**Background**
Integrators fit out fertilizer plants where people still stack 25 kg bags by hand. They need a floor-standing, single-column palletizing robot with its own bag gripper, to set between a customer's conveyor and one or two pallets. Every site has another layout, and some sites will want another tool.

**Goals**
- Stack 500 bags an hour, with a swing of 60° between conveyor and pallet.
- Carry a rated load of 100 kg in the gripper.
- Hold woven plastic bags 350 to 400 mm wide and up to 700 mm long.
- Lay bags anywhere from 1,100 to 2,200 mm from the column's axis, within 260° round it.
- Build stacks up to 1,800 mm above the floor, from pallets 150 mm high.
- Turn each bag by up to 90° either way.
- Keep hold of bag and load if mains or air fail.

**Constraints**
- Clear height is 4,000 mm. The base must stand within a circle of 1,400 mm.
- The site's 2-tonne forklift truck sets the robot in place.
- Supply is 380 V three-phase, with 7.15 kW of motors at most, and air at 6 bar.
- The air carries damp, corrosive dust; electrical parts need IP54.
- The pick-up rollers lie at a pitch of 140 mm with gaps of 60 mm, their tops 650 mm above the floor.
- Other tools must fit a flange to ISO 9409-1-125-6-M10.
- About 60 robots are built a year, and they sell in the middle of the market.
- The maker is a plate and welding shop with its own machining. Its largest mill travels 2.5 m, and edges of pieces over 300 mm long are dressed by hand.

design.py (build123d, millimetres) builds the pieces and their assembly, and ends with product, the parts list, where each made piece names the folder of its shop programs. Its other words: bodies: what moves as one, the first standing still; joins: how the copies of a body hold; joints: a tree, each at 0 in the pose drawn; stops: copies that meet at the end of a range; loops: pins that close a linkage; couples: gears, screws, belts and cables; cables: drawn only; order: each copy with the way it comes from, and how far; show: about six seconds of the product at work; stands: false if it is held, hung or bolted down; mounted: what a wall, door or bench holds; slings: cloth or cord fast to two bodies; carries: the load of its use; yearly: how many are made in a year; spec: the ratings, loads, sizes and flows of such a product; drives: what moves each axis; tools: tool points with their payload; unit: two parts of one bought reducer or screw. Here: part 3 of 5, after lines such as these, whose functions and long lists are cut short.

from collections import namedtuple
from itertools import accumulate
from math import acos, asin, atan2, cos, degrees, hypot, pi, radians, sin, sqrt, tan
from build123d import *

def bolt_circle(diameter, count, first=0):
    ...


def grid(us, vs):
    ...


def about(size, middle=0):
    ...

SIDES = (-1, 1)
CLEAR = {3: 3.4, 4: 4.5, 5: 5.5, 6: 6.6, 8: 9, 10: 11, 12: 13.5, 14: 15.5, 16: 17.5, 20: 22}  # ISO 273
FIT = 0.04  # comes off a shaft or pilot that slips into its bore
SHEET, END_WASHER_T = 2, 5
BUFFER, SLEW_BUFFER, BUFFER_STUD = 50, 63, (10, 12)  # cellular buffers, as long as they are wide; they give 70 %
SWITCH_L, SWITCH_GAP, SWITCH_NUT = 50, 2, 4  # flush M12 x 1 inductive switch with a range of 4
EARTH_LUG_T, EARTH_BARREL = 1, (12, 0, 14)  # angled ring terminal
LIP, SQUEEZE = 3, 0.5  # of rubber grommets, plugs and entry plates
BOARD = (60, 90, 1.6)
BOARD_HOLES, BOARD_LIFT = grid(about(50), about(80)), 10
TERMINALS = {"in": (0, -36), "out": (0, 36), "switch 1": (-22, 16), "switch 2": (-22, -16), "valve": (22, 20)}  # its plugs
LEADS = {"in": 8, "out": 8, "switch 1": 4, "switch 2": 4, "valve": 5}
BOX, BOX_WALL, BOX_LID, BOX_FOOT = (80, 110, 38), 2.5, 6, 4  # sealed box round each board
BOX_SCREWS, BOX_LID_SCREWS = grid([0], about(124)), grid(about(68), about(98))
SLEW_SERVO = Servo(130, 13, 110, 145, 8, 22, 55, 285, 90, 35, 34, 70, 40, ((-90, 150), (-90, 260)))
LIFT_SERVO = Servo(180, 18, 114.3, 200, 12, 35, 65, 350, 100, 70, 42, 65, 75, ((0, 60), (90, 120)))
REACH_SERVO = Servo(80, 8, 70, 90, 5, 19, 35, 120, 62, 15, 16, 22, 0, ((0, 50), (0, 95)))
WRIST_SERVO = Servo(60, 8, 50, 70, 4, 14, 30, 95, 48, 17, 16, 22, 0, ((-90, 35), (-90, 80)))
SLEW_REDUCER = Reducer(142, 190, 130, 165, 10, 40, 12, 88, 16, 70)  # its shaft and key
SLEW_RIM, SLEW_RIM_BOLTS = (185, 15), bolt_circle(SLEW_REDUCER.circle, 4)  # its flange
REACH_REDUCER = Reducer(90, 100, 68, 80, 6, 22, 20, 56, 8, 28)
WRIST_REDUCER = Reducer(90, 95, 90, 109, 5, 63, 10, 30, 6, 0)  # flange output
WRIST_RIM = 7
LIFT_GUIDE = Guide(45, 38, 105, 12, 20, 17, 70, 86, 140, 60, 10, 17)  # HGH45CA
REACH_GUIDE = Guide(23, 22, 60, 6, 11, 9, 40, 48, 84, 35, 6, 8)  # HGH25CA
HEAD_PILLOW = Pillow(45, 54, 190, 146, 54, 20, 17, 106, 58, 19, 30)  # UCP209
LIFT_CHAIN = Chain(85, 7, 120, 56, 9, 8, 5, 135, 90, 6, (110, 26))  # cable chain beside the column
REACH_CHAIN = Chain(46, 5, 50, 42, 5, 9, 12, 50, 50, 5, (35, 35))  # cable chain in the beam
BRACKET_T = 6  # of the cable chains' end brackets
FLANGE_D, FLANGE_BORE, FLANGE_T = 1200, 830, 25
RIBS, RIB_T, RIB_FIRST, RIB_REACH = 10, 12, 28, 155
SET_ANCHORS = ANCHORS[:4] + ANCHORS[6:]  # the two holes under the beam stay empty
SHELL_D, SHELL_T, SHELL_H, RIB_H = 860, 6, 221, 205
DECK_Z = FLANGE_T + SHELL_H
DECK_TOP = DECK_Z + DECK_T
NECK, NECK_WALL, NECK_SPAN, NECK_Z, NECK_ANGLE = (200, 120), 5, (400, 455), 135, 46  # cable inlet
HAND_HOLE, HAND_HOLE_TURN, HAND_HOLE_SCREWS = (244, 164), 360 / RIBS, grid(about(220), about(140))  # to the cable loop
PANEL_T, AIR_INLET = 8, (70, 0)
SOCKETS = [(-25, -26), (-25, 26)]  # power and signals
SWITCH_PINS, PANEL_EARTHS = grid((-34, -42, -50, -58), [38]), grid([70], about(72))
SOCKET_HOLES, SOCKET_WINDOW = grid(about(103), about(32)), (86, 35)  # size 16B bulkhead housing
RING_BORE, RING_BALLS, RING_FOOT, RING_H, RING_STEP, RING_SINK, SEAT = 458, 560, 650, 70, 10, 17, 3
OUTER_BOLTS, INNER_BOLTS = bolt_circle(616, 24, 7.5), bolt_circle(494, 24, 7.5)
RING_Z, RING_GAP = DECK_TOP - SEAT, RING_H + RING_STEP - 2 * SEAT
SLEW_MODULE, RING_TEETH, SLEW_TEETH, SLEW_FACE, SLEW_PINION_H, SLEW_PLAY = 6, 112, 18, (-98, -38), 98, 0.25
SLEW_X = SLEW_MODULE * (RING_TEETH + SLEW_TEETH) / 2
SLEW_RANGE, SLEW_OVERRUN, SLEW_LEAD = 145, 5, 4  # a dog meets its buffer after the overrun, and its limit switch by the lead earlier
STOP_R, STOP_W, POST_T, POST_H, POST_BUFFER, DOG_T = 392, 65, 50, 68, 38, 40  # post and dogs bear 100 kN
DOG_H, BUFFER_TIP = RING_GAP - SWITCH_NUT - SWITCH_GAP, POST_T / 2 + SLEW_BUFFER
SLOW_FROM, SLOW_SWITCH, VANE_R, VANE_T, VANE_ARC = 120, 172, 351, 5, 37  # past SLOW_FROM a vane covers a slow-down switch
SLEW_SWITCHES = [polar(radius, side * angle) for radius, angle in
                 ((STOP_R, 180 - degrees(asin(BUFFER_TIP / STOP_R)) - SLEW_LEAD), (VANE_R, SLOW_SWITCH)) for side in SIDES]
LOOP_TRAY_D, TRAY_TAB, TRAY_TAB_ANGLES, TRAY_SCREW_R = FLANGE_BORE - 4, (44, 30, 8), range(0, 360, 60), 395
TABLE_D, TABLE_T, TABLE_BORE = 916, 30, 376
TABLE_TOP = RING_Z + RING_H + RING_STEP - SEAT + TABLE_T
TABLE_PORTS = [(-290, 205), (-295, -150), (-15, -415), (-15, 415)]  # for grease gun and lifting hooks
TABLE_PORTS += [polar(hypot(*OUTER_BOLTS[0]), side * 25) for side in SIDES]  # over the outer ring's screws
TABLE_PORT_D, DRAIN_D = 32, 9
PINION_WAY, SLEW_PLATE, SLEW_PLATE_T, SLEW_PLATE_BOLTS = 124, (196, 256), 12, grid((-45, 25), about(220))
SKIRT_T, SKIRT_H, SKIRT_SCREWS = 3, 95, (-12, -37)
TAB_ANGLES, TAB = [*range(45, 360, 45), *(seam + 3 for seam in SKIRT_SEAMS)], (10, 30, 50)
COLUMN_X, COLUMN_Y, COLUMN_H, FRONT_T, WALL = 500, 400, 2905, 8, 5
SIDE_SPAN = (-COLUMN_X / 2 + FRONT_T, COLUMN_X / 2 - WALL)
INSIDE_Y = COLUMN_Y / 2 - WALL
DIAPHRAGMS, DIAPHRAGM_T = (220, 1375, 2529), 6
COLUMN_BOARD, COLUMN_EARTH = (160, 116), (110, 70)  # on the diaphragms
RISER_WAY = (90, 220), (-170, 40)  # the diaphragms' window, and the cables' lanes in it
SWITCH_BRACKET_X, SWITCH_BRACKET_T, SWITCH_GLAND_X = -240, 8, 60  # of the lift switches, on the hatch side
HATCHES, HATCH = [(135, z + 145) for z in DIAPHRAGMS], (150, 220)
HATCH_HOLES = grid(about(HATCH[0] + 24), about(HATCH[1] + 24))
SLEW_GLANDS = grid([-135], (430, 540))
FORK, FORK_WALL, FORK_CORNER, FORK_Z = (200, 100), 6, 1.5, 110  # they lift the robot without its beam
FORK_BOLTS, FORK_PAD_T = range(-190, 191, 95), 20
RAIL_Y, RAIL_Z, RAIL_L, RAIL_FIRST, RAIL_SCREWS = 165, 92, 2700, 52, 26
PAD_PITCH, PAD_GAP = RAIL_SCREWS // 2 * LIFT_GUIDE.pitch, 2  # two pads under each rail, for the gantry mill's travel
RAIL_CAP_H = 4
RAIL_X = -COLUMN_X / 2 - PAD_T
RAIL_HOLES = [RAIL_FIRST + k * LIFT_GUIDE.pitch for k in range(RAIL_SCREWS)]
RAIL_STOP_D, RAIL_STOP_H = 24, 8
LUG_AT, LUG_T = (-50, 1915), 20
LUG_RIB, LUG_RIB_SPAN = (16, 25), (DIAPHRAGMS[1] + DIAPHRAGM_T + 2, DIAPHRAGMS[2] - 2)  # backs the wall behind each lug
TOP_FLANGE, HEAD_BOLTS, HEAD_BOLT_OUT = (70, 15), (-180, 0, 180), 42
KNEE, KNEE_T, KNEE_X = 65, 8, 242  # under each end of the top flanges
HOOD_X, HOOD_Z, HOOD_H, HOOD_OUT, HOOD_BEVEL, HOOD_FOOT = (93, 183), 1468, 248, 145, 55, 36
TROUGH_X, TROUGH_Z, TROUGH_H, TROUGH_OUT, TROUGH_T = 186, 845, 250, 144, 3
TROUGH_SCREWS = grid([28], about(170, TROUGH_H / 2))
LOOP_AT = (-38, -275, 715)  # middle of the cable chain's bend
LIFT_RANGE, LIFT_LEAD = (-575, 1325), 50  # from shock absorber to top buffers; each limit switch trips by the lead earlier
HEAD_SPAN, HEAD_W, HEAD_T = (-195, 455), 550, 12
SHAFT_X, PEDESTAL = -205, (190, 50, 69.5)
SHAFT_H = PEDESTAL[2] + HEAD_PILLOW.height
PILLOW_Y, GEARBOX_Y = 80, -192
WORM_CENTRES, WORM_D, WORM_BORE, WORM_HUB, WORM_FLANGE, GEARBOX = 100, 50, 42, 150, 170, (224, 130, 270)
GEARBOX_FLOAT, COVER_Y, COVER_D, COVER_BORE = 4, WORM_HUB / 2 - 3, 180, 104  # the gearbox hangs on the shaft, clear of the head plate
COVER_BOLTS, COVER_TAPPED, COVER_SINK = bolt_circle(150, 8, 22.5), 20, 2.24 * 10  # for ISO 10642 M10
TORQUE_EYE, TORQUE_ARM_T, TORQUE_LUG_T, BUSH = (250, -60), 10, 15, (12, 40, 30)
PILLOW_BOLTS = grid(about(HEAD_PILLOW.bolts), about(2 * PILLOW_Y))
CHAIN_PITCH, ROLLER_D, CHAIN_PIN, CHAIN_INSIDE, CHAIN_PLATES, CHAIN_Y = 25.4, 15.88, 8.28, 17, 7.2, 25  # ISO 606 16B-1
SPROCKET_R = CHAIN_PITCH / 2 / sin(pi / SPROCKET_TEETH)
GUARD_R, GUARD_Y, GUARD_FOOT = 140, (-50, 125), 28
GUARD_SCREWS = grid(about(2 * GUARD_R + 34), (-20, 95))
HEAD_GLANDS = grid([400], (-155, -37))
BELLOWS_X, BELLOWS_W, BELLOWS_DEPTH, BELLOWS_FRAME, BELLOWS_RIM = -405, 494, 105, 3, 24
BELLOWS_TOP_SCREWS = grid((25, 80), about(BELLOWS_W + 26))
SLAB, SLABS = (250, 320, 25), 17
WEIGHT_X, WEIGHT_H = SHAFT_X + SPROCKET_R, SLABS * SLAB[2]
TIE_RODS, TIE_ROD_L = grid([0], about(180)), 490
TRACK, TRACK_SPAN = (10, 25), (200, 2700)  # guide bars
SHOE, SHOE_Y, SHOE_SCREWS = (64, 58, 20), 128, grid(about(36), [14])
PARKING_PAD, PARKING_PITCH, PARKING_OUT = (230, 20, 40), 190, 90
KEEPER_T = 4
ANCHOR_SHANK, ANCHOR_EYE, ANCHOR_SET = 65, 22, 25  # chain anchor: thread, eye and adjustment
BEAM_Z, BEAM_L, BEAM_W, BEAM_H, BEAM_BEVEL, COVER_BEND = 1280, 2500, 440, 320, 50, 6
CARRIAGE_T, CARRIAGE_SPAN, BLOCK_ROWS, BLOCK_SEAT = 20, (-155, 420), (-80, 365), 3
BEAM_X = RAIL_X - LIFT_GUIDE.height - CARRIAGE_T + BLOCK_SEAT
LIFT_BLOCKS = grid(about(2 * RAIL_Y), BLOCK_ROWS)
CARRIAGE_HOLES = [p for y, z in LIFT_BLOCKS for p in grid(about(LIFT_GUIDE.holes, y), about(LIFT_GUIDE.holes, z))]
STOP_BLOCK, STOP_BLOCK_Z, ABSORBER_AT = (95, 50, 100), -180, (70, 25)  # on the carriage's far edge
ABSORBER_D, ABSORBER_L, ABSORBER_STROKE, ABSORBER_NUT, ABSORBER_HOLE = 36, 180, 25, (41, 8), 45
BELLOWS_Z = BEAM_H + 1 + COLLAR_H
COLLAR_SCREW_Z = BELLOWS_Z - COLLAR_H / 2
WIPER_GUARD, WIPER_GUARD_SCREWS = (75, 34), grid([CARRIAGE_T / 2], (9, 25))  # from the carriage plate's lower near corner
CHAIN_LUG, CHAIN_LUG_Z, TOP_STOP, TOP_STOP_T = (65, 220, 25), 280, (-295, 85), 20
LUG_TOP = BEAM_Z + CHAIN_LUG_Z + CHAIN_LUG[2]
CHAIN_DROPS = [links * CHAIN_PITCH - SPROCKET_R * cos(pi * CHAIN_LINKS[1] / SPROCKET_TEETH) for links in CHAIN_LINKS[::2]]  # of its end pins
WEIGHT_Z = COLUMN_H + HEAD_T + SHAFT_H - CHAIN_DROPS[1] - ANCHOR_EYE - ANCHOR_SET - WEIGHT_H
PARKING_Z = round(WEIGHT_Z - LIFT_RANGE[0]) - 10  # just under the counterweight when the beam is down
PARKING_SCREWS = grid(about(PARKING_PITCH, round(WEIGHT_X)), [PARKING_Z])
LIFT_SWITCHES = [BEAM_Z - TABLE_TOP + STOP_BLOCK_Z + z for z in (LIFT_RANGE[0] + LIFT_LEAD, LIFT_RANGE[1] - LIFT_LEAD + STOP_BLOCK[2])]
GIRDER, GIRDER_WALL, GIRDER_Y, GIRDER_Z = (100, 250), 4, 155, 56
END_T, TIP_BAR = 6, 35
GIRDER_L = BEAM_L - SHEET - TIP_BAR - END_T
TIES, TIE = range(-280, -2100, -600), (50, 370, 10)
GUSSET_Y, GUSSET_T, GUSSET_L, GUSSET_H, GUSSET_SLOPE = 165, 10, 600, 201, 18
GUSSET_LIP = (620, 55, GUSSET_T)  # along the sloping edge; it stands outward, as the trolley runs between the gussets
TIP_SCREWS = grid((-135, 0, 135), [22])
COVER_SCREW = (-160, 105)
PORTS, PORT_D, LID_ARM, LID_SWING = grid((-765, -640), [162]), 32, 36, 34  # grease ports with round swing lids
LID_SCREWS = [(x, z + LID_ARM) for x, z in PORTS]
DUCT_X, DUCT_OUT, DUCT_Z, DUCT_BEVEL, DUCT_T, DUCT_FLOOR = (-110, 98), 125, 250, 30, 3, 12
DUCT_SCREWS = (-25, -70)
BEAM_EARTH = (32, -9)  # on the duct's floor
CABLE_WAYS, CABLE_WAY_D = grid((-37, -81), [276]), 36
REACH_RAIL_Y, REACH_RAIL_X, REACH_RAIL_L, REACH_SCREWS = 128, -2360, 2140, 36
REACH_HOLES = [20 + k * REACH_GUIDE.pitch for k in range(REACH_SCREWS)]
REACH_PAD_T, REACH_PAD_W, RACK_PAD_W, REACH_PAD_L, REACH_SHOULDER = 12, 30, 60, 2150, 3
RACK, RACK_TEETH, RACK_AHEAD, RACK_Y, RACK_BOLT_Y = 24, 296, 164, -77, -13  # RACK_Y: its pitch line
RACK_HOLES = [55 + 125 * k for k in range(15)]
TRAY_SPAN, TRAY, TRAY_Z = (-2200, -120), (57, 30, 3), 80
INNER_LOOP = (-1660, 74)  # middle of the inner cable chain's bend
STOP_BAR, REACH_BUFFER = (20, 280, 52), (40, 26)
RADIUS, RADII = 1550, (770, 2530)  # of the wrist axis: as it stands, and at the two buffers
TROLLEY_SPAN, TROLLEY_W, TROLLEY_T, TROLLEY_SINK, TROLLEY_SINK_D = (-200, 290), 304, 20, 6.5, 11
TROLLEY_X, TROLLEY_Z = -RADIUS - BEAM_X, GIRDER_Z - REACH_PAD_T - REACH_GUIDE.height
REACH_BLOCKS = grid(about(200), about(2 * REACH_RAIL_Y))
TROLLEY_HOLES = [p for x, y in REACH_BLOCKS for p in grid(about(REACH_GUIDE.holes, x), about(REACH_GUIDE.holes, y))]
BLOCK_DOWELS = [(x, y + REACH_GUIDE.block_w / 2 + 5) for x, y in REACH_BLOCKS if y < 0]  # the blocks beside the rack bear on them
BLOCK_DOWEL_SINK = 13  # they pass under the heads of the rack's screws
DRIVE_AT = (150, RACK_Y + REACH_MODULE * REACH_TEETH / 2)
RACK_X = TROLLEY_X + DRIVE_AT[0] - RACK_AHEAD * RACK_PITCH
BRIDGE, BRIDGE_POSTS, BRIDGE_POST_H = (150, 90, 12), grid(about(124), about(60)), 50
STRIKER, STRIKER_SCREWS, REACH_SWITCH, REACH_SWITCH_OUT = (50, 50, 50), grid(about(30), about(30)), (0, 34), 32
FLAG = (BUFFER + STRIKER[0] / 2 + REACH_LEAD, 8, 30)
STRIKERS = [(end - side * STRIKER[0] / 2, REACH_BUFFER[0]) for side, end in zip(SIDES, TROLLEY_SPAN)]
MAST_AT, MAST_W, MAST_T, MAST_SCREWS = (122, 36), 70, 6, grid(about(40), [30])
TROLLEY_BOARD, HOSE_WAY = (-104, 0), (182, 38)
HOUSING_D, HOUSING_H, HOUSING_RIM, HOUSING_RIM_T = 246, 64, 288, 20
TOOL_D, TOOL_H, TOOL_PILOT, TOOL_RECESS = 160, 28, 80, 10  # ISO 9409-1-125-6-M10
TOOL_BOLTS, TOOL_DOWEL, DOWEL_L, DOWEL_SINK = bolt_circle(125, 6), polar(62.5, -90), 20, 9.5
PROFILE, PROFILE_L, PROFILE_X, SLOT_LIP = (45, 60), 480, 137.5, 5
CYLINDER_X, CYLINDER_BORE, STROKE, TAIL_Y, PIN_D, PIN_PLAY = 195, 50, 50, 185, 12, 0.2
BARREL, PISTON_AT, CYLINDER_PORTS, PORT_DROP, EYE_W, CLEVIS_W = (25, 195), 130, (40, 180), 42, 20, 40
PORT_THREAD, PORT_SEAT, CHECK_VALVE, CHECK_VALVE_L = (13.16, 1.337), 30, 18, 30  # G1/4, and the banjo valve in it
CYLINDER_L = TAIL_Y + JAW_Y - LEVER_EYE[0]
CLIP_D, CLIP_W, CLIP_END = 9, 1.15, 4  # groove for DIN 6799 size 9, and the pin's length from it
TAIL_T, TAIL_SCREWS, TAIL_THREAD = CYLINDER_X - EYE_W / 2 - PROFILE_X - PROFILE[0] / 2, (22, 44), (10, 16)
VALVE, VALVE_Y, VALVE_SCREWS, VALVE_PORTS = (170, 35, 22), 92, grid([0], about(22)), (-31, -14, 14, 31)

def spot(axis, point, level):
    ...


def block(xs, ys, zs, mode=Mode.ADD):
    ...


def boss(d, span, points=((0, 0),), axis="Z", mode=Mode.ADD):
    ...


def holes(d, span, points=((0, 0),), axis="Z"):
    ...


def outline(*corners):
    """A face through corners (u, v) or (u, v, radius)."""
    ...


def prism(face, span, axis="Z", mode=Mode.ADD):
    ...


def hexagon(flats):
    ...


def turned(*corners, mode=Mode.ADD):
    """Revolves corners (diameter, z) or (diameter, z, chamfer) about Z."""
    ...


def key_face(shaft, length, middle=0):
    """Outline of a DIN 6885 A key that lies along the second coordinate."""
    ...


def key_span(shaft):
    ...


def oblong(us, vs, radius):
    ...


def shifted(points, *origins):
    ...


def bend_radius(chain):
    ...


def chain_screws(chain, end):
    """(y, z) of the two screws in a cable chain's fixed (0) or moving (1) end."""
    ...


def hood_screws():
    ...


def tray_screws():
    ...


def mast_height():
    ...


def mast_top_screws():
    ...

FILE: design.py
def make_cylinder_barrel():
    """Round air cylinder along -Y from its tail eye, with its ports underneath: an elbow throttle in the nose, a thread in the tail."""
    start, end = BARREL
    with BuildPart() as barrel:
        boss(CYLINDER_BORE + 4, (-start, -end), axis="Y")
        for port in CYLINDER_PORTS:
            boss(CYLINDER_BORE + 8, about(30, -port), axis="Y")
        boss(15, (-PORT_DROP, -CYLINDER_BORE / 2), [(0, -CYLINDER_PORTS[1])])
        boss(20, (-PORT_SEAT, -CYLINDER_BORE / 2), [(0, -CYLINDER_PORTS[0])])
        holes(PORT_THREAD[0], (-PORT_SEAT, 12 - PORT_SEAT), [(0, -CYLINDER_PORTS[0])])
        boss(36, (-end, -end - 25), axis="Y")
        prism(outline((-start, -14), (14, -14, 12), (14, 14, 12), (-start, 14)), about(EYE_W - 2 * PIN_PLAY), "X")
        holes(PIN_D, about(EYE_W), axis="X")
        holes(CYLINDER_BORE, (-PISTON_AT - 20, STROKE - PISTON_AT), axis="Y")
        holes(20.1, (-PISTON_AT, -end - 25), axis="Y")
    return barrel.part


def make_cylinder_rod():
    with BuildPart() as rod:
        eye = -CYLINDER_L
        boss(CYLINDER_BORE - 0.1, (-PISTON_AT - 20, -PISTON_AT), axis="Y")
        boss(20, (eye + 50, -PISTON_AT), axis="Y")
        prism(hexagon(24), (eye + 54, eye + 62), "Y")
        prism(outline((eye + 54, -15), (eye + 54, 15), (eye - 15, 15, 10), (eye - 15, -15, 10)), about(CLEVIS_W), "X")
        block(about(EYE_W + 2 * PIN_PLAY), (eye - 15, eye + 32), about(30), Mode.SUBTRACT)
        holes(PIN_D, about(CLEVIS_W), [(eye, 0)], "X")
    return rod.part


def make_check_valve():
    """Banjo valve in a cylinder's tail port: it shuts the air in until the nose line's pressure opens it."""
    with BuildPart() as valve:
        turned((0, -CHECK_VALVE), (CHECK_VALVE, -CHECK_VALVE, 1), (CHECK_VALVE, 0), (PORT_THREAD[0], 0), (PORT_THREAD[0], 8, 0.6), (0, 8))
        boss(15, (-CHECK_VALVE_L, 0), [(0, -CHECK_VALVE / 2)], "Y")  # hose
        boss(9, (-CHECK_VALVE / 2 - 2, 0), [(0, -CHECK_VALVE / 2)], "X")  # pilot
    return valve.part


def make_shock_absorber():
    with BuildPart() as absorber:
        body = 12 + ABSORBER_STROKE
        turned((0, 0), (30, 0, 2), (30, 12), (12, 12), (12, body), (ABSORBER_D, body, 1), (ABSORBER_D, ABSORBER_L, 1), (0, ABSORBER_L))
    return absorber.part


def make_junction_box():
    with BuildPart() as box:
        prism(oblong(about(BOX[0]), about(BOX[1]), 6), (0, BOX[2]))
        prism(oblong(about(24), about(2 * BOX_SCREWS[1][1] + 14), 6), (0, BOX_FOOT))
        prism(oblong(*(about(size - 2 * BOX_WALL) for size in BOX[:2]), 6 - BOX_WALL), (BOX_WALL, BOX[2]), mode=Mode.SUBTRACT)
        for points, top, d in ((BOARD_HOLES, BOARD_LIFT, 7), (BOX_LID_SCREWS, BOX[2], 9)):  # bosses with brass inserts
            boss(d, (0, top), points)
            holes(3, (top - 7.5, top), points)
        holes(CLEAR[4], (0, BOX_FOOT), BOX_SCREWS)
    return box.part


def make_box_lid():
    with BuildPart() as lid:  # a gland stands over each of the board's plugs; the spare one is stopped
        prism(oblong(about(BOX[0]), about(BOX[1]), 6), (0, BOX_LID))
        holes(CLEAR[3], (0, BOX_LID), BOX_LID_SCREWS)
        for name, d in LEADS.items():
            boss(d + 10, (0, BOX_LID + 18), [TERMINALS[name]])
            holes(d, (0, BOX_LID + 18), [TERMINALS[name]])
    return lid.part


def make_torque_bush():
    bore, outside, length = BUSH
    with BuildPart() as bush:  # rubber bonded between two steel sleeves
        half = [(bore + 0.2, length / 2), (22, length / 2), (22, length / 2 - 3), (outside + FIT, length / 2 - 3, 0.5)]
        turned(*half, *((d, -z, *c) for d, z, *c in half[::-1]))
    return bush.part


def make_rail_cap():
    with BuildPart() as cap:
        d = LIFT_GUIDE.sink_d + 2 * FIT
        turned((0, -RAIL_CAP_H), (d, -RAIL_CAP_H, 0.5), (d, 0), (0, 0))
    return cap.part


def make_valve():
    length, width, height = VALVE
    with BuildPart() as valve:
        block(about(length - 90), about(width), (-height, 0))
        block(about(length), about(width - 6), (1 - height, -1))  # the two coils
        boss(14, (-height - 14, -height), grid(VALVE_PORTS, [0]))  # push-in fittings
        boss(14, (width / 2, width / 2 + 14), [(0, -height / 2)], "Y")
        holes(CLEAR[4], (-height, 0), VALVE_SCREWS)
    return valve.part


def make_socket():
    with BuildPart() as socket:
        prism(oblong(about(113), about(43), 4), (0, 4), "X")
        prism(oblong(about(93), about(43), 4), (4, 29), "X")
        prism(oblong(about(80), about(34), 3), (-20, 0), "X")
        prism(oblong(about(84), about(35), 2), (15, 29), "X", Mode.SUBTRACT)
        holes(CLEAR[4], (0, 4), SOCKET_HOLES, "X")
    return socket.part


def make_fitting(thread, *ways):
    """Cable gland or bulkhead air fitting, with ways (diameter, x); the thread points to -z."""
    with BuildPart() as fitting:
        turned((0, -8), (thread, -8, 0.5), (thread, 0), (thread + 2, 0), (thread + 2, thread + 4, 3), (0, thread + 4))
        prism(hexagon(thread + 5), (0, 6))
        for bore, x in ways:
            holes(bore, (-8, thread + 4), [(x, 0)])
    return fitting.part


def make_grommet():
    with BuildPart() as grommet:
        bore, rim, top = CABLE_WAY_D - 5, CABLE_WAY_D + LIP, GIRDER_WALL + LIP
        turned((bore, -LIP), (rim, -LIP, 1), (rim, 0), (CABLE_WAY_D, 0), (CABLE_WAY_D, GIRDER_WALL), (rim, GIRDER_WALL), (rim, top, 1), (bore, top))
    return grommet.part


def make_port_plug():
    with BuildPart() as plug:  # a thin cup with one sealing bead, and a tab inside to pull it by
        shank, bead, head, cup = TABLE_PORT_D - 1, TABLE_PORT_D + SQUEEZE, TABLE_PORT_D + 2 * LIP, TABLE_PORT_D - 4
        turned((0, -12), (shank, -12, 1), (shank, -7), (bead, -6), (bead, -3), (shank, -2), (shank, 0), (head, 0), (head, 2, 1),
               (cup, 2), (cup, -10), (0, -10))
        block(about(16), about(3), (-10, 6))
    return plug.part


def make_inlet_cable_clamp():
    with BuildPart() as clamp:  # x = 0 is the inner end of the inlet neck
        prism(oblong(*(about(size - 2 * (NECK_WALL - SQUEEZE)) for size in NECK), NECK_WALL + SQUEEZE), (0, 12), "X")
        prism(oblong(*(about(size) for size in NECK), 2 * NECK_WALL), (-LIP, 0), "X")
        for d, pin in INLET_CABLES:
            holes(d, (-LIP, 12), [pin], "X")
    return clamp.part


def make_riser_cable_clamp():
    with BuildPart() as clamp:
        top = DIAPHRAGM_T + LIP
        prism(oblong(*RISER_WAY, 25), (0, DIAPHRAGM_T))
        for lip, span in ((LIP / 2, (-LIP, 0)), (LIP, (DIAPHRAGM_T, top))):
            prism(oblong(*((a - lip, b + lip) for a, b in RISER_WAY), 25 + lip), span)
        for d, lane in RISER_CABLES:
            holes(d, (-LIP, top), [lane])
    return clamp.part


def make_earth_lug():
    with BuildPart() as lug:
        x, _, height = EARTH_BARREL
        prism(oblong((-6, x + 4), about(12), 5), (0, EARTH_LUG_T))
        boss(6, (0, height), [(x, 0)])
        holes(6.4, (0, EARTH_LUG_T))
    return lug.part


def make_buffer(size):
    stud, length = BUFFER_STUD
    with BuildPart() as buffer:
        turned((0, -length), (stud, -length, 0.6), (stud, 0), (size, 0), (size, size, 3), (0, size))
    return buffer.part


def make_limit_switch():
    with BuildPart() as switch:  # z = 0 is its sensing face
        turned((0, -SWITCH_L), (12, -SWITCH_L, 1), (12, 0, 0.5), (0, 0))
    return switch.part


def make_slot_nut():
    with BuildPart() as nut:  # z = 0 is the profile's face; the slot runs along Y
        block(about(18), about(20), (-SLOT_LIP - 5, -SLOT_LIP))
        block(about(10), about(20), (-SLOT_LIP, -1))
        holes(8, (-SLOT_LIP - 5, 0))
    return nut.part


# ---------------------------------------------------------------- standard parts
CAP_HEADS = {3: (5.5, 2.5), 4: (7, 3), 5: (8.5, 4), 6: (10, 5), 8: (13, 6), 10: (16, 8), 12: (18, 10), 16: (24, 14)}  # head, key
HEXAGONS = {8: (13, 5.3, 6.8), 10: (16, 6.4, 8.4), 12: (18, 7.5, 10.8), 14: (21, 8.8, 12.8), 16: (24, 10, 14.8), 20: (30, 12.5, 18)}  # flats, head, nut
WASHERS = {5: (5.3, 15, 1.2), 6: (6.4, 11, 0.7), 8: (8.4, 21, 4), 20: (21, 37, 3)}  # DIN 9021, DIN 6798, DIN 7349, ISO 7089


def thread_size(code):
    d, length = code.split("M")[-1].split("x")
    return int(d), int(length)


def make_screw(code):
    kind, (d, length) = code.split()[0], thread_size(code)
    with BuildPart() as screw:
        shank = [(0, -length), (d, -length, 0.6)]
        if kind == "ISO4762":
            head, key = CAP_HEADS[d]
            turned(*shank, (d, 0), (head, 0), (head, d, d / 10), (0, d))
            prism(hexagon(key), (0.45 * d, d), mode=Mode.SUBTRACT)
        elif kind == "ISO10642":
            turned(*shank, (d, -0.62 * d), (2.24 * d, 0), (0, 0))
            prism(hexagon(2 * d / 3), (-0.44 * d, 0), mode=Mode.SUBTRACT)
        else:
            turned(*shank, (d, 0), (0, 0))
        if kind == "ISO4017":
            prism(hexagon(HEXAGONS[d][0]), (0, HEXAGONS[d][1]))
        if kind == "ISO4026":
            prism(hexagon(d / 2), (-0.45 * d, 0), mode=Mode.SUBTRACT)
    return screw.part


def make_nut(d, flats=None, height=None):
    with BuildPart() as nut:
        prism(hexagon(flats or HEXAGONS[d][0]), (0, height or HEXAGONS[d][2]))
        Hole(d / 2)
    return nut.part


def make_lock_nut(d):
    flats, _, height = HEXAGONS[d]
    with BuildPart() as nut:
        prism(hexagon(flats), (0, height))
        turned((0, height), (flats - 2, height), (flats - 2, 1.2 * d, 2), (0, 1.2 * d))
        Hole(d / 2)
    return nut.part


def make_tail_pivot():
    thread, length = TAIL_THREAD
    with BuildPart() as screw:  # z = 0 is the shoulder's seat
        turned((0, -length), (thread, -length, 0.6), (thread, 0), (PIN_D - FIT, 0), (PIN_D - FIT, EYE_W), (18, EYE_W), (18, EYE_W + 8, 1), (0, EYE_W + 8))
        prism(hexagon(6), (EYE_W + 3, EYE_W + 8), mode=Mode.SUBTRACT)
    return screw.part


def make_washer(d):
    bore, outside, thickness = WASHERS[d]
    with BuildPart() as washer:
        boss(outside, (0, thickness))
        Hole(bore / 2)
    return washer.part


def make_key(shaft, length):
    with BuildPart() as key:  # as it lies in a shaft along Z
        prism(key_face(shaft, length), key_span(shaft), "X")
    return key.part


def make_dowel():
    with BuildPart() as dowel:
        turned((0, 0), (10, 0, 1), (10, DOWEL_L, 1), (0, DOWEL_L))
    return dowel.part


def make_clip():
    with BuildPart() as clip:  # DIN 6799 size 9, open to -x
        boss(18.5, (0, 1.1))
        holes(CLIP_D, (0, 1.1))
        block((-10, 0), about(7.6), (0, 1.1), Mode.SUBTRACT)
    return clip.part


# ---------------------------------------------------------------- where each copy stands, and what it moves with
UP, DOWN, AHEAD, BEHIND, NEAR, FAR = (0, 0, 1), (0, 0, -1), (-1, 0, 0), (1, 0, 0), (0, -1, 0), (0, 1, 0)
PLACES, BODIES, CODES = {}, {}, {}


def place(body, piece, *locations):
    """Books copies of a piece to a body, and gives their names."""
    first = len(every(piece)) + 1
    names = [f"{piece}-{first + k}" for k in range(len(locations))]
    PLACES.update(zip(names, locations))
    BODIES.setdefault(body, []).extend(names)
    return names


def screws(body, piece, code, *locations):
    CODES[piece] = code
    return place(body, piece, *locations)


def every(*pieces):
    return [name for piece in pieces for name in PLACES if name.rpartition("-")[0] == piece]


def copies(piece, shape=None):
    shape = shape or make_screw(CODES[piece])
    return [PLACES[name] * shape for name in every(piece)]


def aimed(point, z, x=None):
    return Location(Plane(point, x_dir=x, z_dir=z))


def on(frame, way, level, points=((0, 0),)):
    """Places on the face at a level that looks that way."""
    axis = "XYZ"[[abs(v) for v in way].index(1)]
    return [frame * aimed(spot(axis, p, level), way) for p in points]


def point(frame, *xyz):
    return (frame * Pos(*xyz)).position


def heading(frame, way=UP):
    return [round(v, 6) for v in point(frame, *way) - frame.position]


FLOOR = Location()
COLUMN = Pos(0, 0, TABLE_TOP)
HEAD = COLUMN * Pos(SHAFT_X, 0, COLUMN_H + HEAD_T + SHAFT_H)
WEIGHT = COLUMN * Pos(WEIGHT_X, 0, WEIGHT_Z)
BEAM = Pos(BEAM_X, 0, BEAM_Z)
TROLLEY = BEAM * Pos(TROLLEY_X, 0, TROLLEY_Z)
TOOL = TROLLEY * Pos(0, 0, -TROLLEY_T - HOUSING_H - TOOL_H)
HALF_TURNS = (Rot(0, 0, 0), Rot(0, 0, 180))


def place_servo(axis, body, s, frame, code):
    place(body, f"{axis} motor", frame)
    place(body, f"{axis} encoder", frame)
    place(f"{axis.lower()} rotor", f"{axis} rotor", frame)
    screws(body, f"{axis} motor screw", code, *on(frame, UP, s.flange, bolt_circle(s.circle, 4, 45)))


def place_pinion_drive(axis, body, r, frame, phase, code):
    shaft, pinion_body = frame * Rot(0, 0, phase), f"{axis.lower()} pinion"
    place(body, f"{axis} reducer", frame)
    place(f"{axis.lower()} rotor", f"{axis} reducer input", frame)
    place(pinion_body, f"{axis} reducer output", shaft)
    place(pinion_body, f"{axis} key", shaft * Pos(0, 0, -(r.shoulder + r.tip) / 2))
    place(pinion_body, f"{axis} pinion", shaft * Pos(0, 0, -r.shoulder))
    place(pinion_body, f"{axis} end washer", *on(shaft, DOWN, -r.tip))
    screws(pinion_body, f"{axis} end screw", code, *on(shaft, DOWN, -r.tip - END_WASHER_T))


def place_switch(body, face, nut_at):
    place(body, "Limit switch", face)
    place(body, "Switch nut", face * Pos(0, 0, -nut_at))


def place_earth(body, *seats):
    place(body, "Earth lug", *seats)
    place(body, "Earth lock washer", *(seat * Pos(0, 0, EARTH_LUG_T) for seat in seats))
    screws(body, "Earth stud", "ISO4762 M6x10", *(seat * Pos(0, 0, EARTH_LUG_T + WASHERS[6][2]) for seat in seats))


def place_board(body, frame):
    place(body, "Junction box", frame)
    screws(body, "Box screw", "ISO4762 M4x12", *on(frame, UP, BOX_FOOT, BOX_SCREWS))
    place(body, "Box lid", frame * Pos(0, 0, BOX[2]))
    screws(body, "Box lid screw", "ISO4762 M3x12", *on(frame, UP, BOX[2] + BOX_LID, BOX_LID_SCREWS))
    place(body, "Junction board", frame * Pos(0, 0, BOARD_LIFT))
    screws(body, "Board screw", "ISO4762 M3x6", *on(frame, UP, BOARD_LIFT + BOARD[2], BOARD_HOLES))


# Base
INLET = Rot(0, 0, NECK_ANGLE) * Pos(NECK_SPAN[1], 0, NECK_Z)
HAND_WAY = Rot(0, 0, HAND_HOLE_TURN) * INLET
RING = Pos(0, 0, RING_Z)
place("base", "Base flange", FLOOR)
place("base", "Base shell", Rot(0, 0, NECK_ANGLE) * Pos(0, 0, FLANGE_T))
place("base", "Base rib", *(Rot(0, 0, RIB_FIRST + 360 * k / RIBS) * Pos(SHELL_D / 2, 0, FLANGE_T) for k in range(RIBS)))
place("base", "Base deck", Pos(0, 0, DECK_Z))
place("base", "Inlet neck", *(mouth * Pos(NECK_SPAN[0] - NECK_SPAN[1], 0, 0) for mouth in (INLET, HAND_WAY)))
place("base", "Inlet panel", INLET)
place("base", "Hand hole frame", HAND_WAY)
place("base", "Hand hole cover", HAND_WAY * Pos(PANEL_T, 0, 0))
screws("base", "Hand hole screw", "ISO4762 M6x10", *on(HAND_WAY, BEHIND, PANEL_T + SHEET, HAND_HOLE_SCREWS))
place("base", "Power socket", INLET * Pos(PANEL_T, *SOCKETS[0]))
place("base", "Signal socket", INLET * Pos(PANEL_T, *SOCKETS[1]))
screws("base", "Socket screw", "ISO4762 M4x12", *on(INLET, BEHIND, PANEL_T + 4, shifted(SOCKET_HOLES, *SOCKETS)))
place("base", "Air inlet", *on(INLET, BEHIND, PANEL_T, [AIR_INLET]))
place_earth("base", *(INLET * aimed((0, y, z), AHEAD, NEAR) for y, z in PANEL_EARTHS))
place("base", "Inlet cable clamp", PLACES["Inlet neck-1"])
place("base", "Stop post", Pos(-STOP_R, 0, DECK_TOP))
place("base", "Slew buffer", *(aimed((-STOP_R, s * POST_T / 2, DECK_TOP + POST_BUFFER), (0, s, 0)) for s in SIDES))
for face in on(FLOOR, UP, DECK_TOP + SWITCH_NUT, SLEW_SWITCHES):
    place_switch("base", face, SWITCH_NUT)
place("base", "Loop tray", Pos(0, 0, FLANGE_T))
for tab in (Rot(0, 0, angle) * Pos(TRAY_SCREW_R, 0, FLANGE_T) for angle in TRAY_TAB_ANGLES):
    place("base", "Tray tab", tab)
    screws("base", "Loop tray screw", "ISO4762 M8x10", *on(tab, DOWN, -SHEET))
place("base", "Slew outer ring", RING)
outer_screws = screws("base", "Ring screw", "ISO4762 M16x70", *on(RING, UP, RING_H - RING_SINK, OUTER_BOLTS))
screws("base", "Anchor stud", "ROD M20x70", *on(FLOOR, UP, 70, SET_ANCHORS))

place("base", "Anchor washer", *on(FLOOR, UP, FLANGE_T, SET_ANCHORS))
place("base", "Anchor nut", *on(FLOOR, UP, FLANGE_T + WASHERS[20][2], SET_ANCHORS))

# Turntable and slew drive
UNDER = COLUMN * Pos(0, 0, -TABLE_T)
SLEW_DRIVE = COLUMN * Pos(SLEW_X, 0, SLEW_PLATE_T)
SLEW_MOTOR = SLEW_DRIVE * Pos(0, 0, SLEW_REDUCER.length)
place("column", "Slew inner ring", RING)
inner_screws = screws("column", "Ring screw", "ISO4762 M16x70", *on(RING, DOWN, RING_STEP + RING_SINK, INNER_BOLTS))
place("column", "Turntable", COLUMN)
place("column", "Slew dog", *(UNDER * Rot(0, 0, -s * (SLEW_RANGE + SLEW_OVERRUN)) * Pos(-STOP_R, s * (BUFFER_TIP + DOG_T / 2), 0) for s in SIDES))
place("column", "Slew vane", *(UNDER * Rot(0, 0, s * (SLOW_SWITCH - SLOW_FROM - VANE_ARC / 2) - VANE_ARC / 2) for s in SIDES))
place("column", "Skirt tab", *(UNDER * Rot(0, 0, a) * Pos(sqrt((TABLE_D / 2 - SKIRT_T) ** 2 - (TAB[1] / 2) ** 2), 0, 0) for a in TAB_ANGLES))
place("column", "Port plug", *on(COLUMN, UP, 0, TABLE_PORTS))
place("column", "Near skirt", UNDER)
place("column", "Far skirt", UNDER)
for angle in TAB_ANGLES:
    screws("column", "Skirt screw", "ISO4762 M8x12", *on(UNDER * Rot(0, 0, angle), BEHIND, TABLE_D / 2, grid([0], SKIRT_SCREWS)))
place("column", "Slew drive plate", SLEW_DRIVE * Pos(0, 0, -SLEW_PLATE_T))
screws("column", "Slew plate bolt", "ISO4762 M12x30", *on(SLEW_DRIVE, UP, 0, SLEW_PLATE_BOLTS))
place_pinion_drive("Slew", "column", SLEW_REDUCER, SLEW_DRIVE, 180 / SLEW_TEETH, "ISO4762 M16x35")
screws("column", "Slew reducer screw", "ISO4762 M10x25", *on(SLEW_DRIVE, UP, SLEW_RIM[1], SLEW_RIM_BOLTS))
place_servo("Slew", "column", SLEW_SERVO, SLEW_MOTOR, "ISO4762 M8x25")

# Column
CHAIN_SIDE = COLUMN * Pos(0, -COLUMN_Y / 2, 0)
LIFT_RAILS = [COLUMN * aimed((RAIL_X, s * RAIL_Y, RAIL_Z), AHEAD, UP) for s in SIDES]
TOP_STOPS = grid([TOP_STOP[0]], about(2 * TOP_STOP[1]))
TOP_STOP_Z = LUG_TOP + LIFT_RANGE[1] + BUFFER
LOWER_BOARD = COLUMN * Pos(*COLUMN_BOARD, DIAPHRAGMS[0] + DIAPHRAGM_T)
place("column", "Column front", COLUMN * Pos(-COLUMN_X / 2, 0, 0))
place("column", "Column back", COLUMN * Pos(SIDE_SPAN[1], 0, 0))
place("column", "Column chain side", CHAIN_SIDE)
place("column", "Column hatch side", COLUMN * Pos(0, INSIDE_Y, 0))
place("column", "Diaphragm", *(COLUMN * Pos(0, 0, z) for z in DIAPHRAGMS))
for z in LIFT_SWITCHES:
    bracket, reach = COLUMN * Pos(SWITCH_BRACKET_X, COLUMN_Y / 2, z), SWITCH_BRACKET_X - BEAM_X - STOP_BLOCK[0] - SWITCH_GAP
    place("column", "Switch bracket", bracket)
    place_switch("column", *on(bracket, AHEAD, -reach, [(ABSORBER_AT[1], 0)]), reach + SWITCH_BRACKET_T + SWITCH_NUT)
place("column", "Switch gland", *on(COLUMN, FAR, COLUMN_Y / 2, grid([SWITCH_GLAND_X], LIFT_SWITCHES)))
place("column", "Parking pad", COLUMN * Pos(round(WEIGHT_X), COLUMN_Y / 2, PARKING_Z))
place("column", "Parking nut", *on(COLUMN, FAR, COLUMN_Y / 2 + PARKING_PAD[1], PARKING_SCREWS))
screws("column", "Parking screw", "ISO4017 M16x100", *on(COLUMN, FAR, COLUMN_Y / 2 + PARKING_OUT, PARKING_SCREWS))
place_board("column", LOWER_BOARD)
place_earth("column", *(COLUMN * aimed((*COLUMN_EARTH, z + DIAPHRAGM_T), UP, NEAR) for z in DIAPHRAGMS[:2]))
place("column", "Riser cable clamp", *(COLUMN * Pos(0, 0, z) for z in DIAPHRAGMS))
for s, turn in zip((1, -1), HALF_TURNS):
    place("column", "Weight track", COLUMN * Pos(WEIGHT.position.X, s * (INSIDE_Y - TRACK[1] / 2), TRACK_SPAN[0]))
    place("column", "Top flange", COLUMN * turn * Pos(0, COLUMN_Y / 2, COLUMN_H))
    place("column", "Flange knee", *(COLUMN * turn * Pos(x, COLUMN_Y / 2, COLUMN_H - TOP_FLANGE[1]) for x in about(2 * KNEE_X)))
    place("column", "Lifting lug", COLUMN * Pos(LUG_AT[0], s * COLUMN_Y / 2, LUG_AT[1]) * turn)
    place("column", "Lug rib", COLUMN * Pos(LUG_AT[0], s * (INSIDE_Y - LUG_RIB[1] / 2), LUG_RIB_SPAN[0]))
    place("column", "Fork pad", COLUMN * Pos(0, s * (INSIDE_Y - FORK_PAD_T / 2), FORK_Z))
    place("column", "Fork pocket", COLUMN * turn * Pos(0, (COLUMN_Y + FORK[0]) / 2, FORK_Z))
    screws("column", "Fork bolt", "ISO4017 M16x30", *on(COLUMN * turn, FAR, COLUMN_Y / 2 + FORK_WALL, grid(FORK_BOLTS, [FORK_Z])))
for rail in LIFT_RAILS:
    place("column", "Lift rail pad", rail, rail * Pos(PAD_PITCH, 0, 0))
    place("column", "Lift rail", rail)
    screws("column", "Lift rail screw", "ISO4762 M12x35", *on(rail, UP, LIFT_GUIDE.rail_h - LIFT_GUIDE.sink_h, grid(RAIL_HOLES[1:], [0])))
    place("column", "Rail cap", *on(rail, UP, LIFT_GUIDE.rail_h, grid(RAIL_HOLES[1:], [0])))
    place("column", "Rail stop", rail * Pos(RAIL_FIRST, 0, LIFT_GUIDE.rail_h))
    screws("column", "Rail stop screw", "ISO4762 M12x60", rail * Pos(RAIL_FIRST, 0, LIFT_GUIDE.rail_h + RAIL_STOP_H))
place("column", "Top stop", *(Pos(*p, TOP_STOP_Z) for p in TOP_STOPS))
lift_buffers = place("column", "Buffer", *on(FLOOR, DOWN, TOP_STOP_Z, TOP_STOPS))
place("column", "Hatch", *(COLUMN * Pos(x, COLUMN_Y / 2, z) for x, z in HATCHES))
screws("column", "Hatch screw", "ISO4762 M5x8", *on(COLUMN, FAR, COLUMN_Y / 2 + SHEET, shifted(HATCH_HOLES, *HATCHES)))
slew_glands = place("column", "Cable gland", *on(COLUMN, BEHIND, COLUMN_X / 2, SLEW_GLANDS))
place("column", "Hood front", CHAIN_SIDE * Pos(HOOD_X[0], 0, HOOD_Z))
place("column", "Hood band", CHAIN_SIDE * Pos(HOOD_X[0], 0, HOOD_Z))
place("column", "Hood rear", CHAIN_SIDE * Pos(HOOD_X[1], 0, HOOD_Z))
place("column", "Hood washer", *on(CHAIN_SIDE, NEAR, -SHEET, hood_screws()))
screws("column", "Hood screw", "ISO4762 M5x10", *on(CHAIN_SIDE, NEAR, -SHEET - WASHERS[5][2], hood_screws()))
place("column", "Chain trough", CHAIN_SIDE * Pos(TROUGH_X, 0, TROUGH_Z))
screws("column", "Trough screw", "ISO4762 M5x8", *on(CHAIN_SIDE, NEAR, -TROUGH_T, shifted(TROUGH_SCREWS, (TROUGH_X, TROUGH_Z))))
LOOP, LOOP_OUT = COLUMN * Pos(*LOOP_AT), bend_radius(LIFT_CHAIN) + LIFT_CHAIN.height / 2
place("column", "Lift cable chain", LOOP)
screws("column", "Hood chain screw", "ISO4762 M6x8", *on(LOOP, BEHIND, LOOP_OUT + SHEET, chain_screws(LIFT_CHAIN, 0)))
screws("beam", "Duct chain screw", "ISO4762 M6x16", *on(LOOP, BEHIND, BRACKET_T - LOOP_OUT, chain_screws(LIFT_CHAIN, 1)))
place("column", "Bellows", Pos(BELLOWS_X, 0, BEAM_Z + BELLOWS_Z))
screws("column", "Bellows screw", "ISO4762 M6x12", *on(COLUMN * Pos(BELLOWS_X, 0, 0), DOWN, COLUMN_H - BELLOWS_FRAME, BELLOWS_TOP_SCREWS))
screws("beam", "Bellows screw", "ISO4762 M6x12", *(BEAM * aimed((CARRIAGE_T / 2, s * (BEAM_W / 2 + SHEET), COLLAR_SCREW_Z), (0, s, 0)) for s in SIDES))

# Head
HEAD_TOP = HEAD * Pos(0, 0, -SHAFT_H)
HEAD_SHAFT = HEAD * aimed((0, 0, 0), FAR, UP)
LIFT_MOTOR = HEAD * aimed((WORM_FLANGE, GEARBOX_Y, WORM_CENTRES), BEHIND, DOWN)
place("column", "Head plate", HEAD_TOP)
screws("column", "Head bolt", "ISO4017 M10x25", *on(COLUMN, DOWN, COLUMN_H - TOP_FLANGE[1], grid(HEAD_BOLTS, about(COLUMN_Y + 2 * HEAD_BOLT_OUT))))
head_glands = place("column", "Cable gland", *on(HEAD_TOP, UP, 0, HEAD_GLANDS))
for s in SIDES:
    pillow = HEAD * aimed((0, s * PILLOW_Y, 0), (0, -s, 0), UP)
    place("column", "Pedestal", HEAD_TOP * Pos(0, s * PILLOW_Y, 0))
    place("column", "Head pillow block", pillow)
    place("head shaft", "Head bearing insert", pillow)
    screws("head shaft", "Head set screw", "ISO4026 M6x8", *on(pillow, BEHIND, HEAD_PILLOW.bore / 2 + 8, [(0, HEAD_PILLOW.long - 4)]))
screws("column", "Pillow bolt", "ISO4017 M14x40", *on(HEAD_TOP, UP, PEDESTAL[2] + HEAD_PILLOW.foot, PILLOW_BOLTS))
place("head shaft", "Head shaft", HEAD_SHAFT)
place("head shaft", "Sprocket key", HEAD_SHAFT)
place("head shaft", "Sprocket", *(HEAD_SHAFT * Pos(0, 0, s * CHAIN_Y) for s in SIDES))
place("head shaft", "Worm wheel key", HEAD_SHAFT * Pos(0, 0, GEARBOX_Y))
place("head shaft", "Worm wheel", HEAD_SHAFT * Pos(0, 0, GEARBOX_Y))
place("head shaft", "Head end washer", *on(HEAD, NEAR, GEARBOX_Y - WORM_HUB / 2))
screws("head shaft", "Head end screw", "ISO4017 M12x30", *on(HEAD, NEAR, GEARBOX_Y - WORM_HUB / 2 - END_WASHER_T))
place("column", "Worm gearbox", HEAD * Pos(0, GEARBOX_Y, 0))
ARM_FACE = GEARBOX_Y + COVER_Y + TORQUE_ARM_T
TORQUE_PIN = HEAD * Pos(TORQUE_EYE[0], ARM_FACE - TORQUE_ARM_T / 2, TORQUE_EYE[1])
place("column", "Torque arm", HEAD * aimed((0, ARM_FACE, 0), NEAR, spot("Y", TORQUE_EYE, 0)))
screws("column", "Gearbox screw", "ISO10642 M10x25", *on(HEAD, FAR, ARM_FACE, COVER_BOLTS))
place("column", "Torque bush", *on(TORQUE_PIN, FAR, 0))
place("column", "Torque lug", TORQUE_PIN * Pos(0, BUSH[2] / 2, 0))
screws("column", "Torque bolt", "ISO4017 M12x65", *on(TORQUE_PIN, FAR, BUSH[2] / 2 + TORQUE_LUG_T))
place("column", "Torque nut", *on(TORQUE_PIN, NEAR, -BUSH[2] / 2))
place("lift rotor", "Worm", LIFT_MOTOR)
place_servo("Lift", "column", LIFT_SERVO, LIFT_MOTOR, "ISO4762 M12x35")
place("column", "Guard arch", HEAD)
place("column", "Guard cheek", HEAD * Pos(0, GUARD_Y[0] - SHEET, 0))
place("column", "Guard end", HEAD * Pos(0, GUARD_Y[1], 0))
screws("column", "Guard screw", "ISO4762 M6x12", *on(HEAD_TOP, UP, SHEET, GUARD_SCREWS))

# Counterweight and lift chains
place("counterweight", "Weight end slab", WEIGHT, WEIGHT * Pos(0, 0, WEIGHT_H - SLAB[2]))
place("counterweight", "Weight slab", *(WEIGHT * Pos(0, 0, k * SLAB[2]) for k in range(1, SLABS - 1)))
screws("counterweight", "Tie rod", f"ROD M20x{TIE_ROD_L}", *on(WEIGHT, UP, (WEIGHT_H + TIE_ROD_L) / 2, TIE_RODS))
for s, level in zip(SIDES, (0, WEIGHT_H)):
    place("counterweight", "Tie rod washer", *on(WEIGHT, (0, 0, s), level, TIE_RODS))
    place("counterweight", "Tie rod nut", *on(WEIGHT, (0, 0, s), level + s * WASHERS[20][2], TIE_RODS))
    for shoe in (WEIGHT * turn * Pos(0, SHOE_Y, level + s * SHOE[2] / 2) for turn in HALF_TURNS):
        place("counterweight", "Weight shoe", shoe)
        place("counterweight", "Shoe keeper", shoe * Pos(0, 0, s * (SHOE[2] + KEEPER_T) / 2 - KEEPER_T / 2))
        screws("counterweight", "Shoe screw", "ISO4762 M8x40", *on(shoe, (0, 0, s), s * (SHOE[2] / 2 + KEEPER_T), SHOE_SCREWS))
CHAIN_ENDS = {body: HEAD * Pos(s * SPROCKET_R, 0, -drop) for body, s, drop in zip(("beam", "counterweight"), SIDES, CHAIN_DROPS)}
for (body, pin), end, seat in zip(CHAIN_ENDS.items(), ("Lift chain", "Lift chain tail"), (LUG_TOP, WEIGHT.position.Z + WEIGHT_H)):
    for y in about(2 * CHAIN_Y):
        place(body, "Chain anchor", pin * Pos(0, y, -ANCHOR_EYE))
        place(body, end, pin * Pos(0, y, 0))
        place(body, "Anchor lock nut", Pos(pin.position.X, y, seat))

# Carriage and beam
PAD_Z = GIRDER_Z - REACH_PAD_T
DUCT = BEAM * Pos(0, -BEAM_W / 2, DUCT_Z)
place("beam", "Lift block", *(aimed((RAIL_X, y, BEAM_Z + z), AHEAD, UP) for y, z in LIFT_BLOCKS))
place("beam", "Carriage plate", BEAM)
screws("beam", "Lift block screw", "ISO4762 M10x30", *on(BEAM, AHEAD, 0, CARRIAGE_HOLES))
place("beam", "Chain lug", BEAM * Pos(CARRIAGE_T, 0, CHAIN_LUG_Z))
STOP_SEAT = BEAM * Pos(0, BEAM_W / 2, STOP_BLOCK_Z)
place("beam", "Stop block", STOP_SEAT)
place("beam", "Shock absorber", STOP_SEAT * Pos(*ABSORBER_AT, TABLE_TOP - LIFT_RANGE[0] - STOP_SEAT.position.Z))
place("beam", "Absorber nut", STOP_SEAT * Pos(*ABSORBER_AT, -ABSORBER_NUT[1]))
place("beam", "Rack girder", BEAM * Pos(0, -GIRDER_Y, GIRDER_Z + GIRDER[1] / 2))
place("beam", "Tray girder", BEAM * Pos(0, GIRDER_Y, GIRDER_Z + GIRDER[1] / 2))
for s in SIDES:
    place("beam", "Grommet", *on(BEAM, (0, s, 0), s * (GIRDER[0] / 2 - GIRDER_WALL) - GIRDER_Y, CABLE_WAYS))
place("beam", "Gusset", *(BEAM * Pos(0, s * GUSSET_Y, GIRDER_Z) for s in SIDES))
for s, flip in zip(SIDES, (180, 0)):
    slope = BEAM * Pos(0, s * GUSSET_Y, GIRDER_Z - GUSSET_H) * Rot(0, GUSSET_SLOPE, 0)
    place("beam", "Gusset lip", slope * Pos(0, 0, -GUSSET_LIP[2] / 2) * Rot(flip, 0, 0))
place("beam", "Wiper guard", BEAM * Pos(0, -BEAM_W / 2, CARRIAGE_SPAN[0]))
screws("beam", "Wiper guard screw", "ISO4762 M5x10", *on(PLACES["Wiper guard-1"], NEAR, -SHEET, WIPER_GUARD_SCREWS))
place("beam", "Girder tie", *(BEAM * Pos(x, 0, GIRDER_Z + GIRDER[1]) for x in TIES))
place("beam", "Root tie", BEAM * Pos(0, 0, GIRDER_Z + GIRDER[1]))
place("beam", "End plate", BEAM * Pos(-GIRDER_L, 0, 0))
place("beam", "Tip bar", BEAM * Pos(-GIRDER_L - END_T, 0, TIP_SCREWS[0][1]))
place("beam", "Cover boss", *on(BEAM, NEAR, -GIRDER_Y - GIRDER[0] / 2, [COVER_SCREW, *LID_SCREWS]), *on(BEAM, FAR, GIRDER_Y + GIRDER[0] / 2, [COVER_SCREW]))
place("beam", "Rack pad", BEAM * Pos(REACH_RAIL_X, -REACH_RAIL_Y, PAD_Z))
place("beam", "Reach rail pad", BEAM * Pos(REACH_RAIL_X, REACH_RAIL_Y, PAD_Z))
for rail in (BEAM * aimed((REACH_RAIL_X, s * REACH_RAIL_Y, PAD_Z), DOWN, BEHIND) for s in SIDES):
    place("beam", "Reach rail", rail)
    screws("beam", "Reach rail screw", "ISO4762 M6x20", *on(rail, UP, REACH_GUIDE.rail_h - REACH_GUIDE.sink_h, grid(REACH_HOLES, [0])))
place("beam", "Rack", BEAM * Pos(RACK_X, RACK_Y, PAD_Z))
screws("beam", "Rack screw", "ISO4762 M6x35", *on(PLACES["Rack-1"], DOWN, -RACK, grid(RACK_HOLES, [RACK_BOLT_Y])))
reach_buffers = []
for s, radius, end in zip((1, -1), RADII[::-1], TROLLEY_SPAN):
    bar = BEAM * Pos(end - radius - BEAM_X - s * (BUFFER + STOP_BAR[0] / 2), 0, GIRDER_Z - STOP_BAR[2])
    place("beam", "Stop bar", bar)
    place("beam", "Switch flag", bar * Pos(s * (STOP_BAR[0] + FLAG[0]) / 2, REACH_BUFFER[0] + REACH_SWITCH_OUT + SWITCH_GAP + FLAG[1] / 2, REACH_SWITCH[1]))
    reach_buffers += place("beam", "Buffer", *on(bar, (s, 0, 0), s * STOP_BAR[0] / 2, [REACH_BUFFER]))
place("beam", "Chain tray", BEAM * Pos(0, GIRDER_Y - GIRDER[0] / 2, TRAY_Z))
REACH_LOOP = BEAM * aimed((*INNER_LOOP, TRAY_Z + TRAY[2] + REACH_CHAIN.height / 2 + bend_radius(REACH_CHAIN)), BEHIND, DOWN)
place("beam", "Reach cable chain", REACH_LOOP)
screws("beam", "Tray chain screw", "ISO4762 M5x8", *on(BEAM, DOWN, TRAY_Z, tray_screws()))
place("beam", "Beam cover", BEAM)
place("beam", "Beam cap", BEAM * Pos(-BEAM_L, 0, 0))
screws("beam", "Cover screw", "ISO4762 M8x12", *on(BEAM, AHEAD, -BEAM_L, TIP_SCREWS), *on(BEAM, NEAR, -BEAM_W / 2, [COVER_SCREW]), *on(BEAM, FAR, BEAM_W / 2, [COVER_SCREW]))
place("beam", "Port lid", *(BEAM * Pos(x, -BEAM_W / 2, z) * Rot(0, -s * LID_SWING, 0) for s, (x, z) in zip(SIDES, LID_SCREWS)))
screws("beam", "Lid screw", "ISO4762 M8x16", *on(BEAM, NEAR, -BEAM_W / 2 - SHEET, LID_SCREWS))
place("beam", "Duct floor", DUCT)
place_earth("beam", DUCT * Pos(*BEAM_EARTH, DUCT_FLOOR))
place("beam", "Duct wall", DUCT)
place("beam", "Duct top", DUCT * Pos(0, 0, BEAM_H - DUCT_Z))
screws("beam", "Duct screw", "ISO4762 M6x12", *on(DUCT, AHEAD, DUCT_X[0], grid(DUCT_SCREWS, [DUCT_FLOOR / 2])))

# Trolley and wrist
REACH_DRIVE = TROLLEY * Pos(*DRIVE_AT, BRIDGE_POST_H + BRIDGE[2])
REACH_MOTOR = REACH_DRIVE * Pos(0, 0, REACH_REDUCER.length)
WRIST_MOTOR = TROLLEY * Pos(0, 0, WRIST_REDUCER.length)
UPPER_BOARD, MAST, CROSS = TROLLEY * Pos(*TROLLEY_BOARD, 0), TROLLEY * Pos(*MAST_AT, 0), TOOL * Pos(0, 0, TOOL_H)
place("trolley", "Reach block", *(TROLLEY * aimed((x, y, REACH_GUIDE.height), DOWN, BEHIND) for x, y in REACH_BLOCKS))
place("trolley", "Trolley plate", TROLLEY)
place("trolley", "Block dowel", *on(TROLLEY, UP, -BLOCK_DOWEL_SINK, BLOCK_DOWELS))
screws("trolley", "Reach block screw", "ISO4762 M6x20", *on(TROLLEY, DOWN, TROLLEY_SINK - TROLLEY_T, TROLLEY_HOLES))
for striker in on(TROLLEY, UP, 0, STRIKERS):
    place("trolley", "Striker", striker)
    screws("trolley", "Striker screw", "ISO4762 M8x35", *on(striker, DOWN, -TROLLEY_T, STRIKER_SCREWS))
    place_switch("trolley", *on(striker, FAR, REACH_SWITCH_OUT, [REACH_SWITCH]), REACH_SWITCH_OUT - STRIKER[1] / 2)
place("trolley", "Twin gland", TROLLEY * Pos(*HOSE_WAY, 0))
place("trolley", "Chain mast", MAST)
screws("trolley", "Mast screw", "ISO4762 M6x20", *on(MAST, DOWN, TROLLEY_SINK - TROLLEY_T, MAST_SCREWS))
screws("trolley", "Mast chain screw", "ISO4762 M5x12", *on(MAST, DOWN, mast_height() - MAST_T - BRACKET_T, mast_top_screws()))
place("trolley", "Bridge post", *on(TROLLEY * Pos(*DRIVE_AT, 0), UP, 0, BRIDGE_POSTS))
place("trolley", "Drive bridge", REACH_DRIVE)
screws("trolley", "Bridge screw", "ISO4762 M8x80", *on(REACH_DRIVE, UP, 0, BRIDGE_POSTS))
place_pinion_drive("Reach", "trolley", REACH_REDUCER, REACH_DRIVE, 0, "ISO4762 M8x20")
screws("trolley", "Reach reducer screw", "ISO4762 M6x20", *on(REACH_DRIVE, DOWN, -BRIDGE[2], bolt_circle(REACH_REDUCER.circle, 4, 45)))
place_servo("Reach", "trolley", REACH_SERVO, REACH_MOTOR, "ISO4762 M5x16")
place_board("trolley", UPPER_BOARD)
place("trolley", "Wrist reducer", TROLLEY)
place("wrist rotor", "Wrist reducer input", TROLLEY)
place("gripper", "Wrist reducer output", TROLLEY)
screws("trolley", "Wrist reducer screw", "ISO4762 M5x20", *on(TROLLEY, UP, WRIST_RIM, bolt_circle(WRIST_REDUCER.circle, 8, 22.5)))
place_servo("Wrist", "trolley", WRIST_SERVO, WRIST_MOTOR, "ISO4762 M4x16")
place("trolley", "Wrist housing", TROLLEY * Pos(0, 0, -TROLLEY_T))
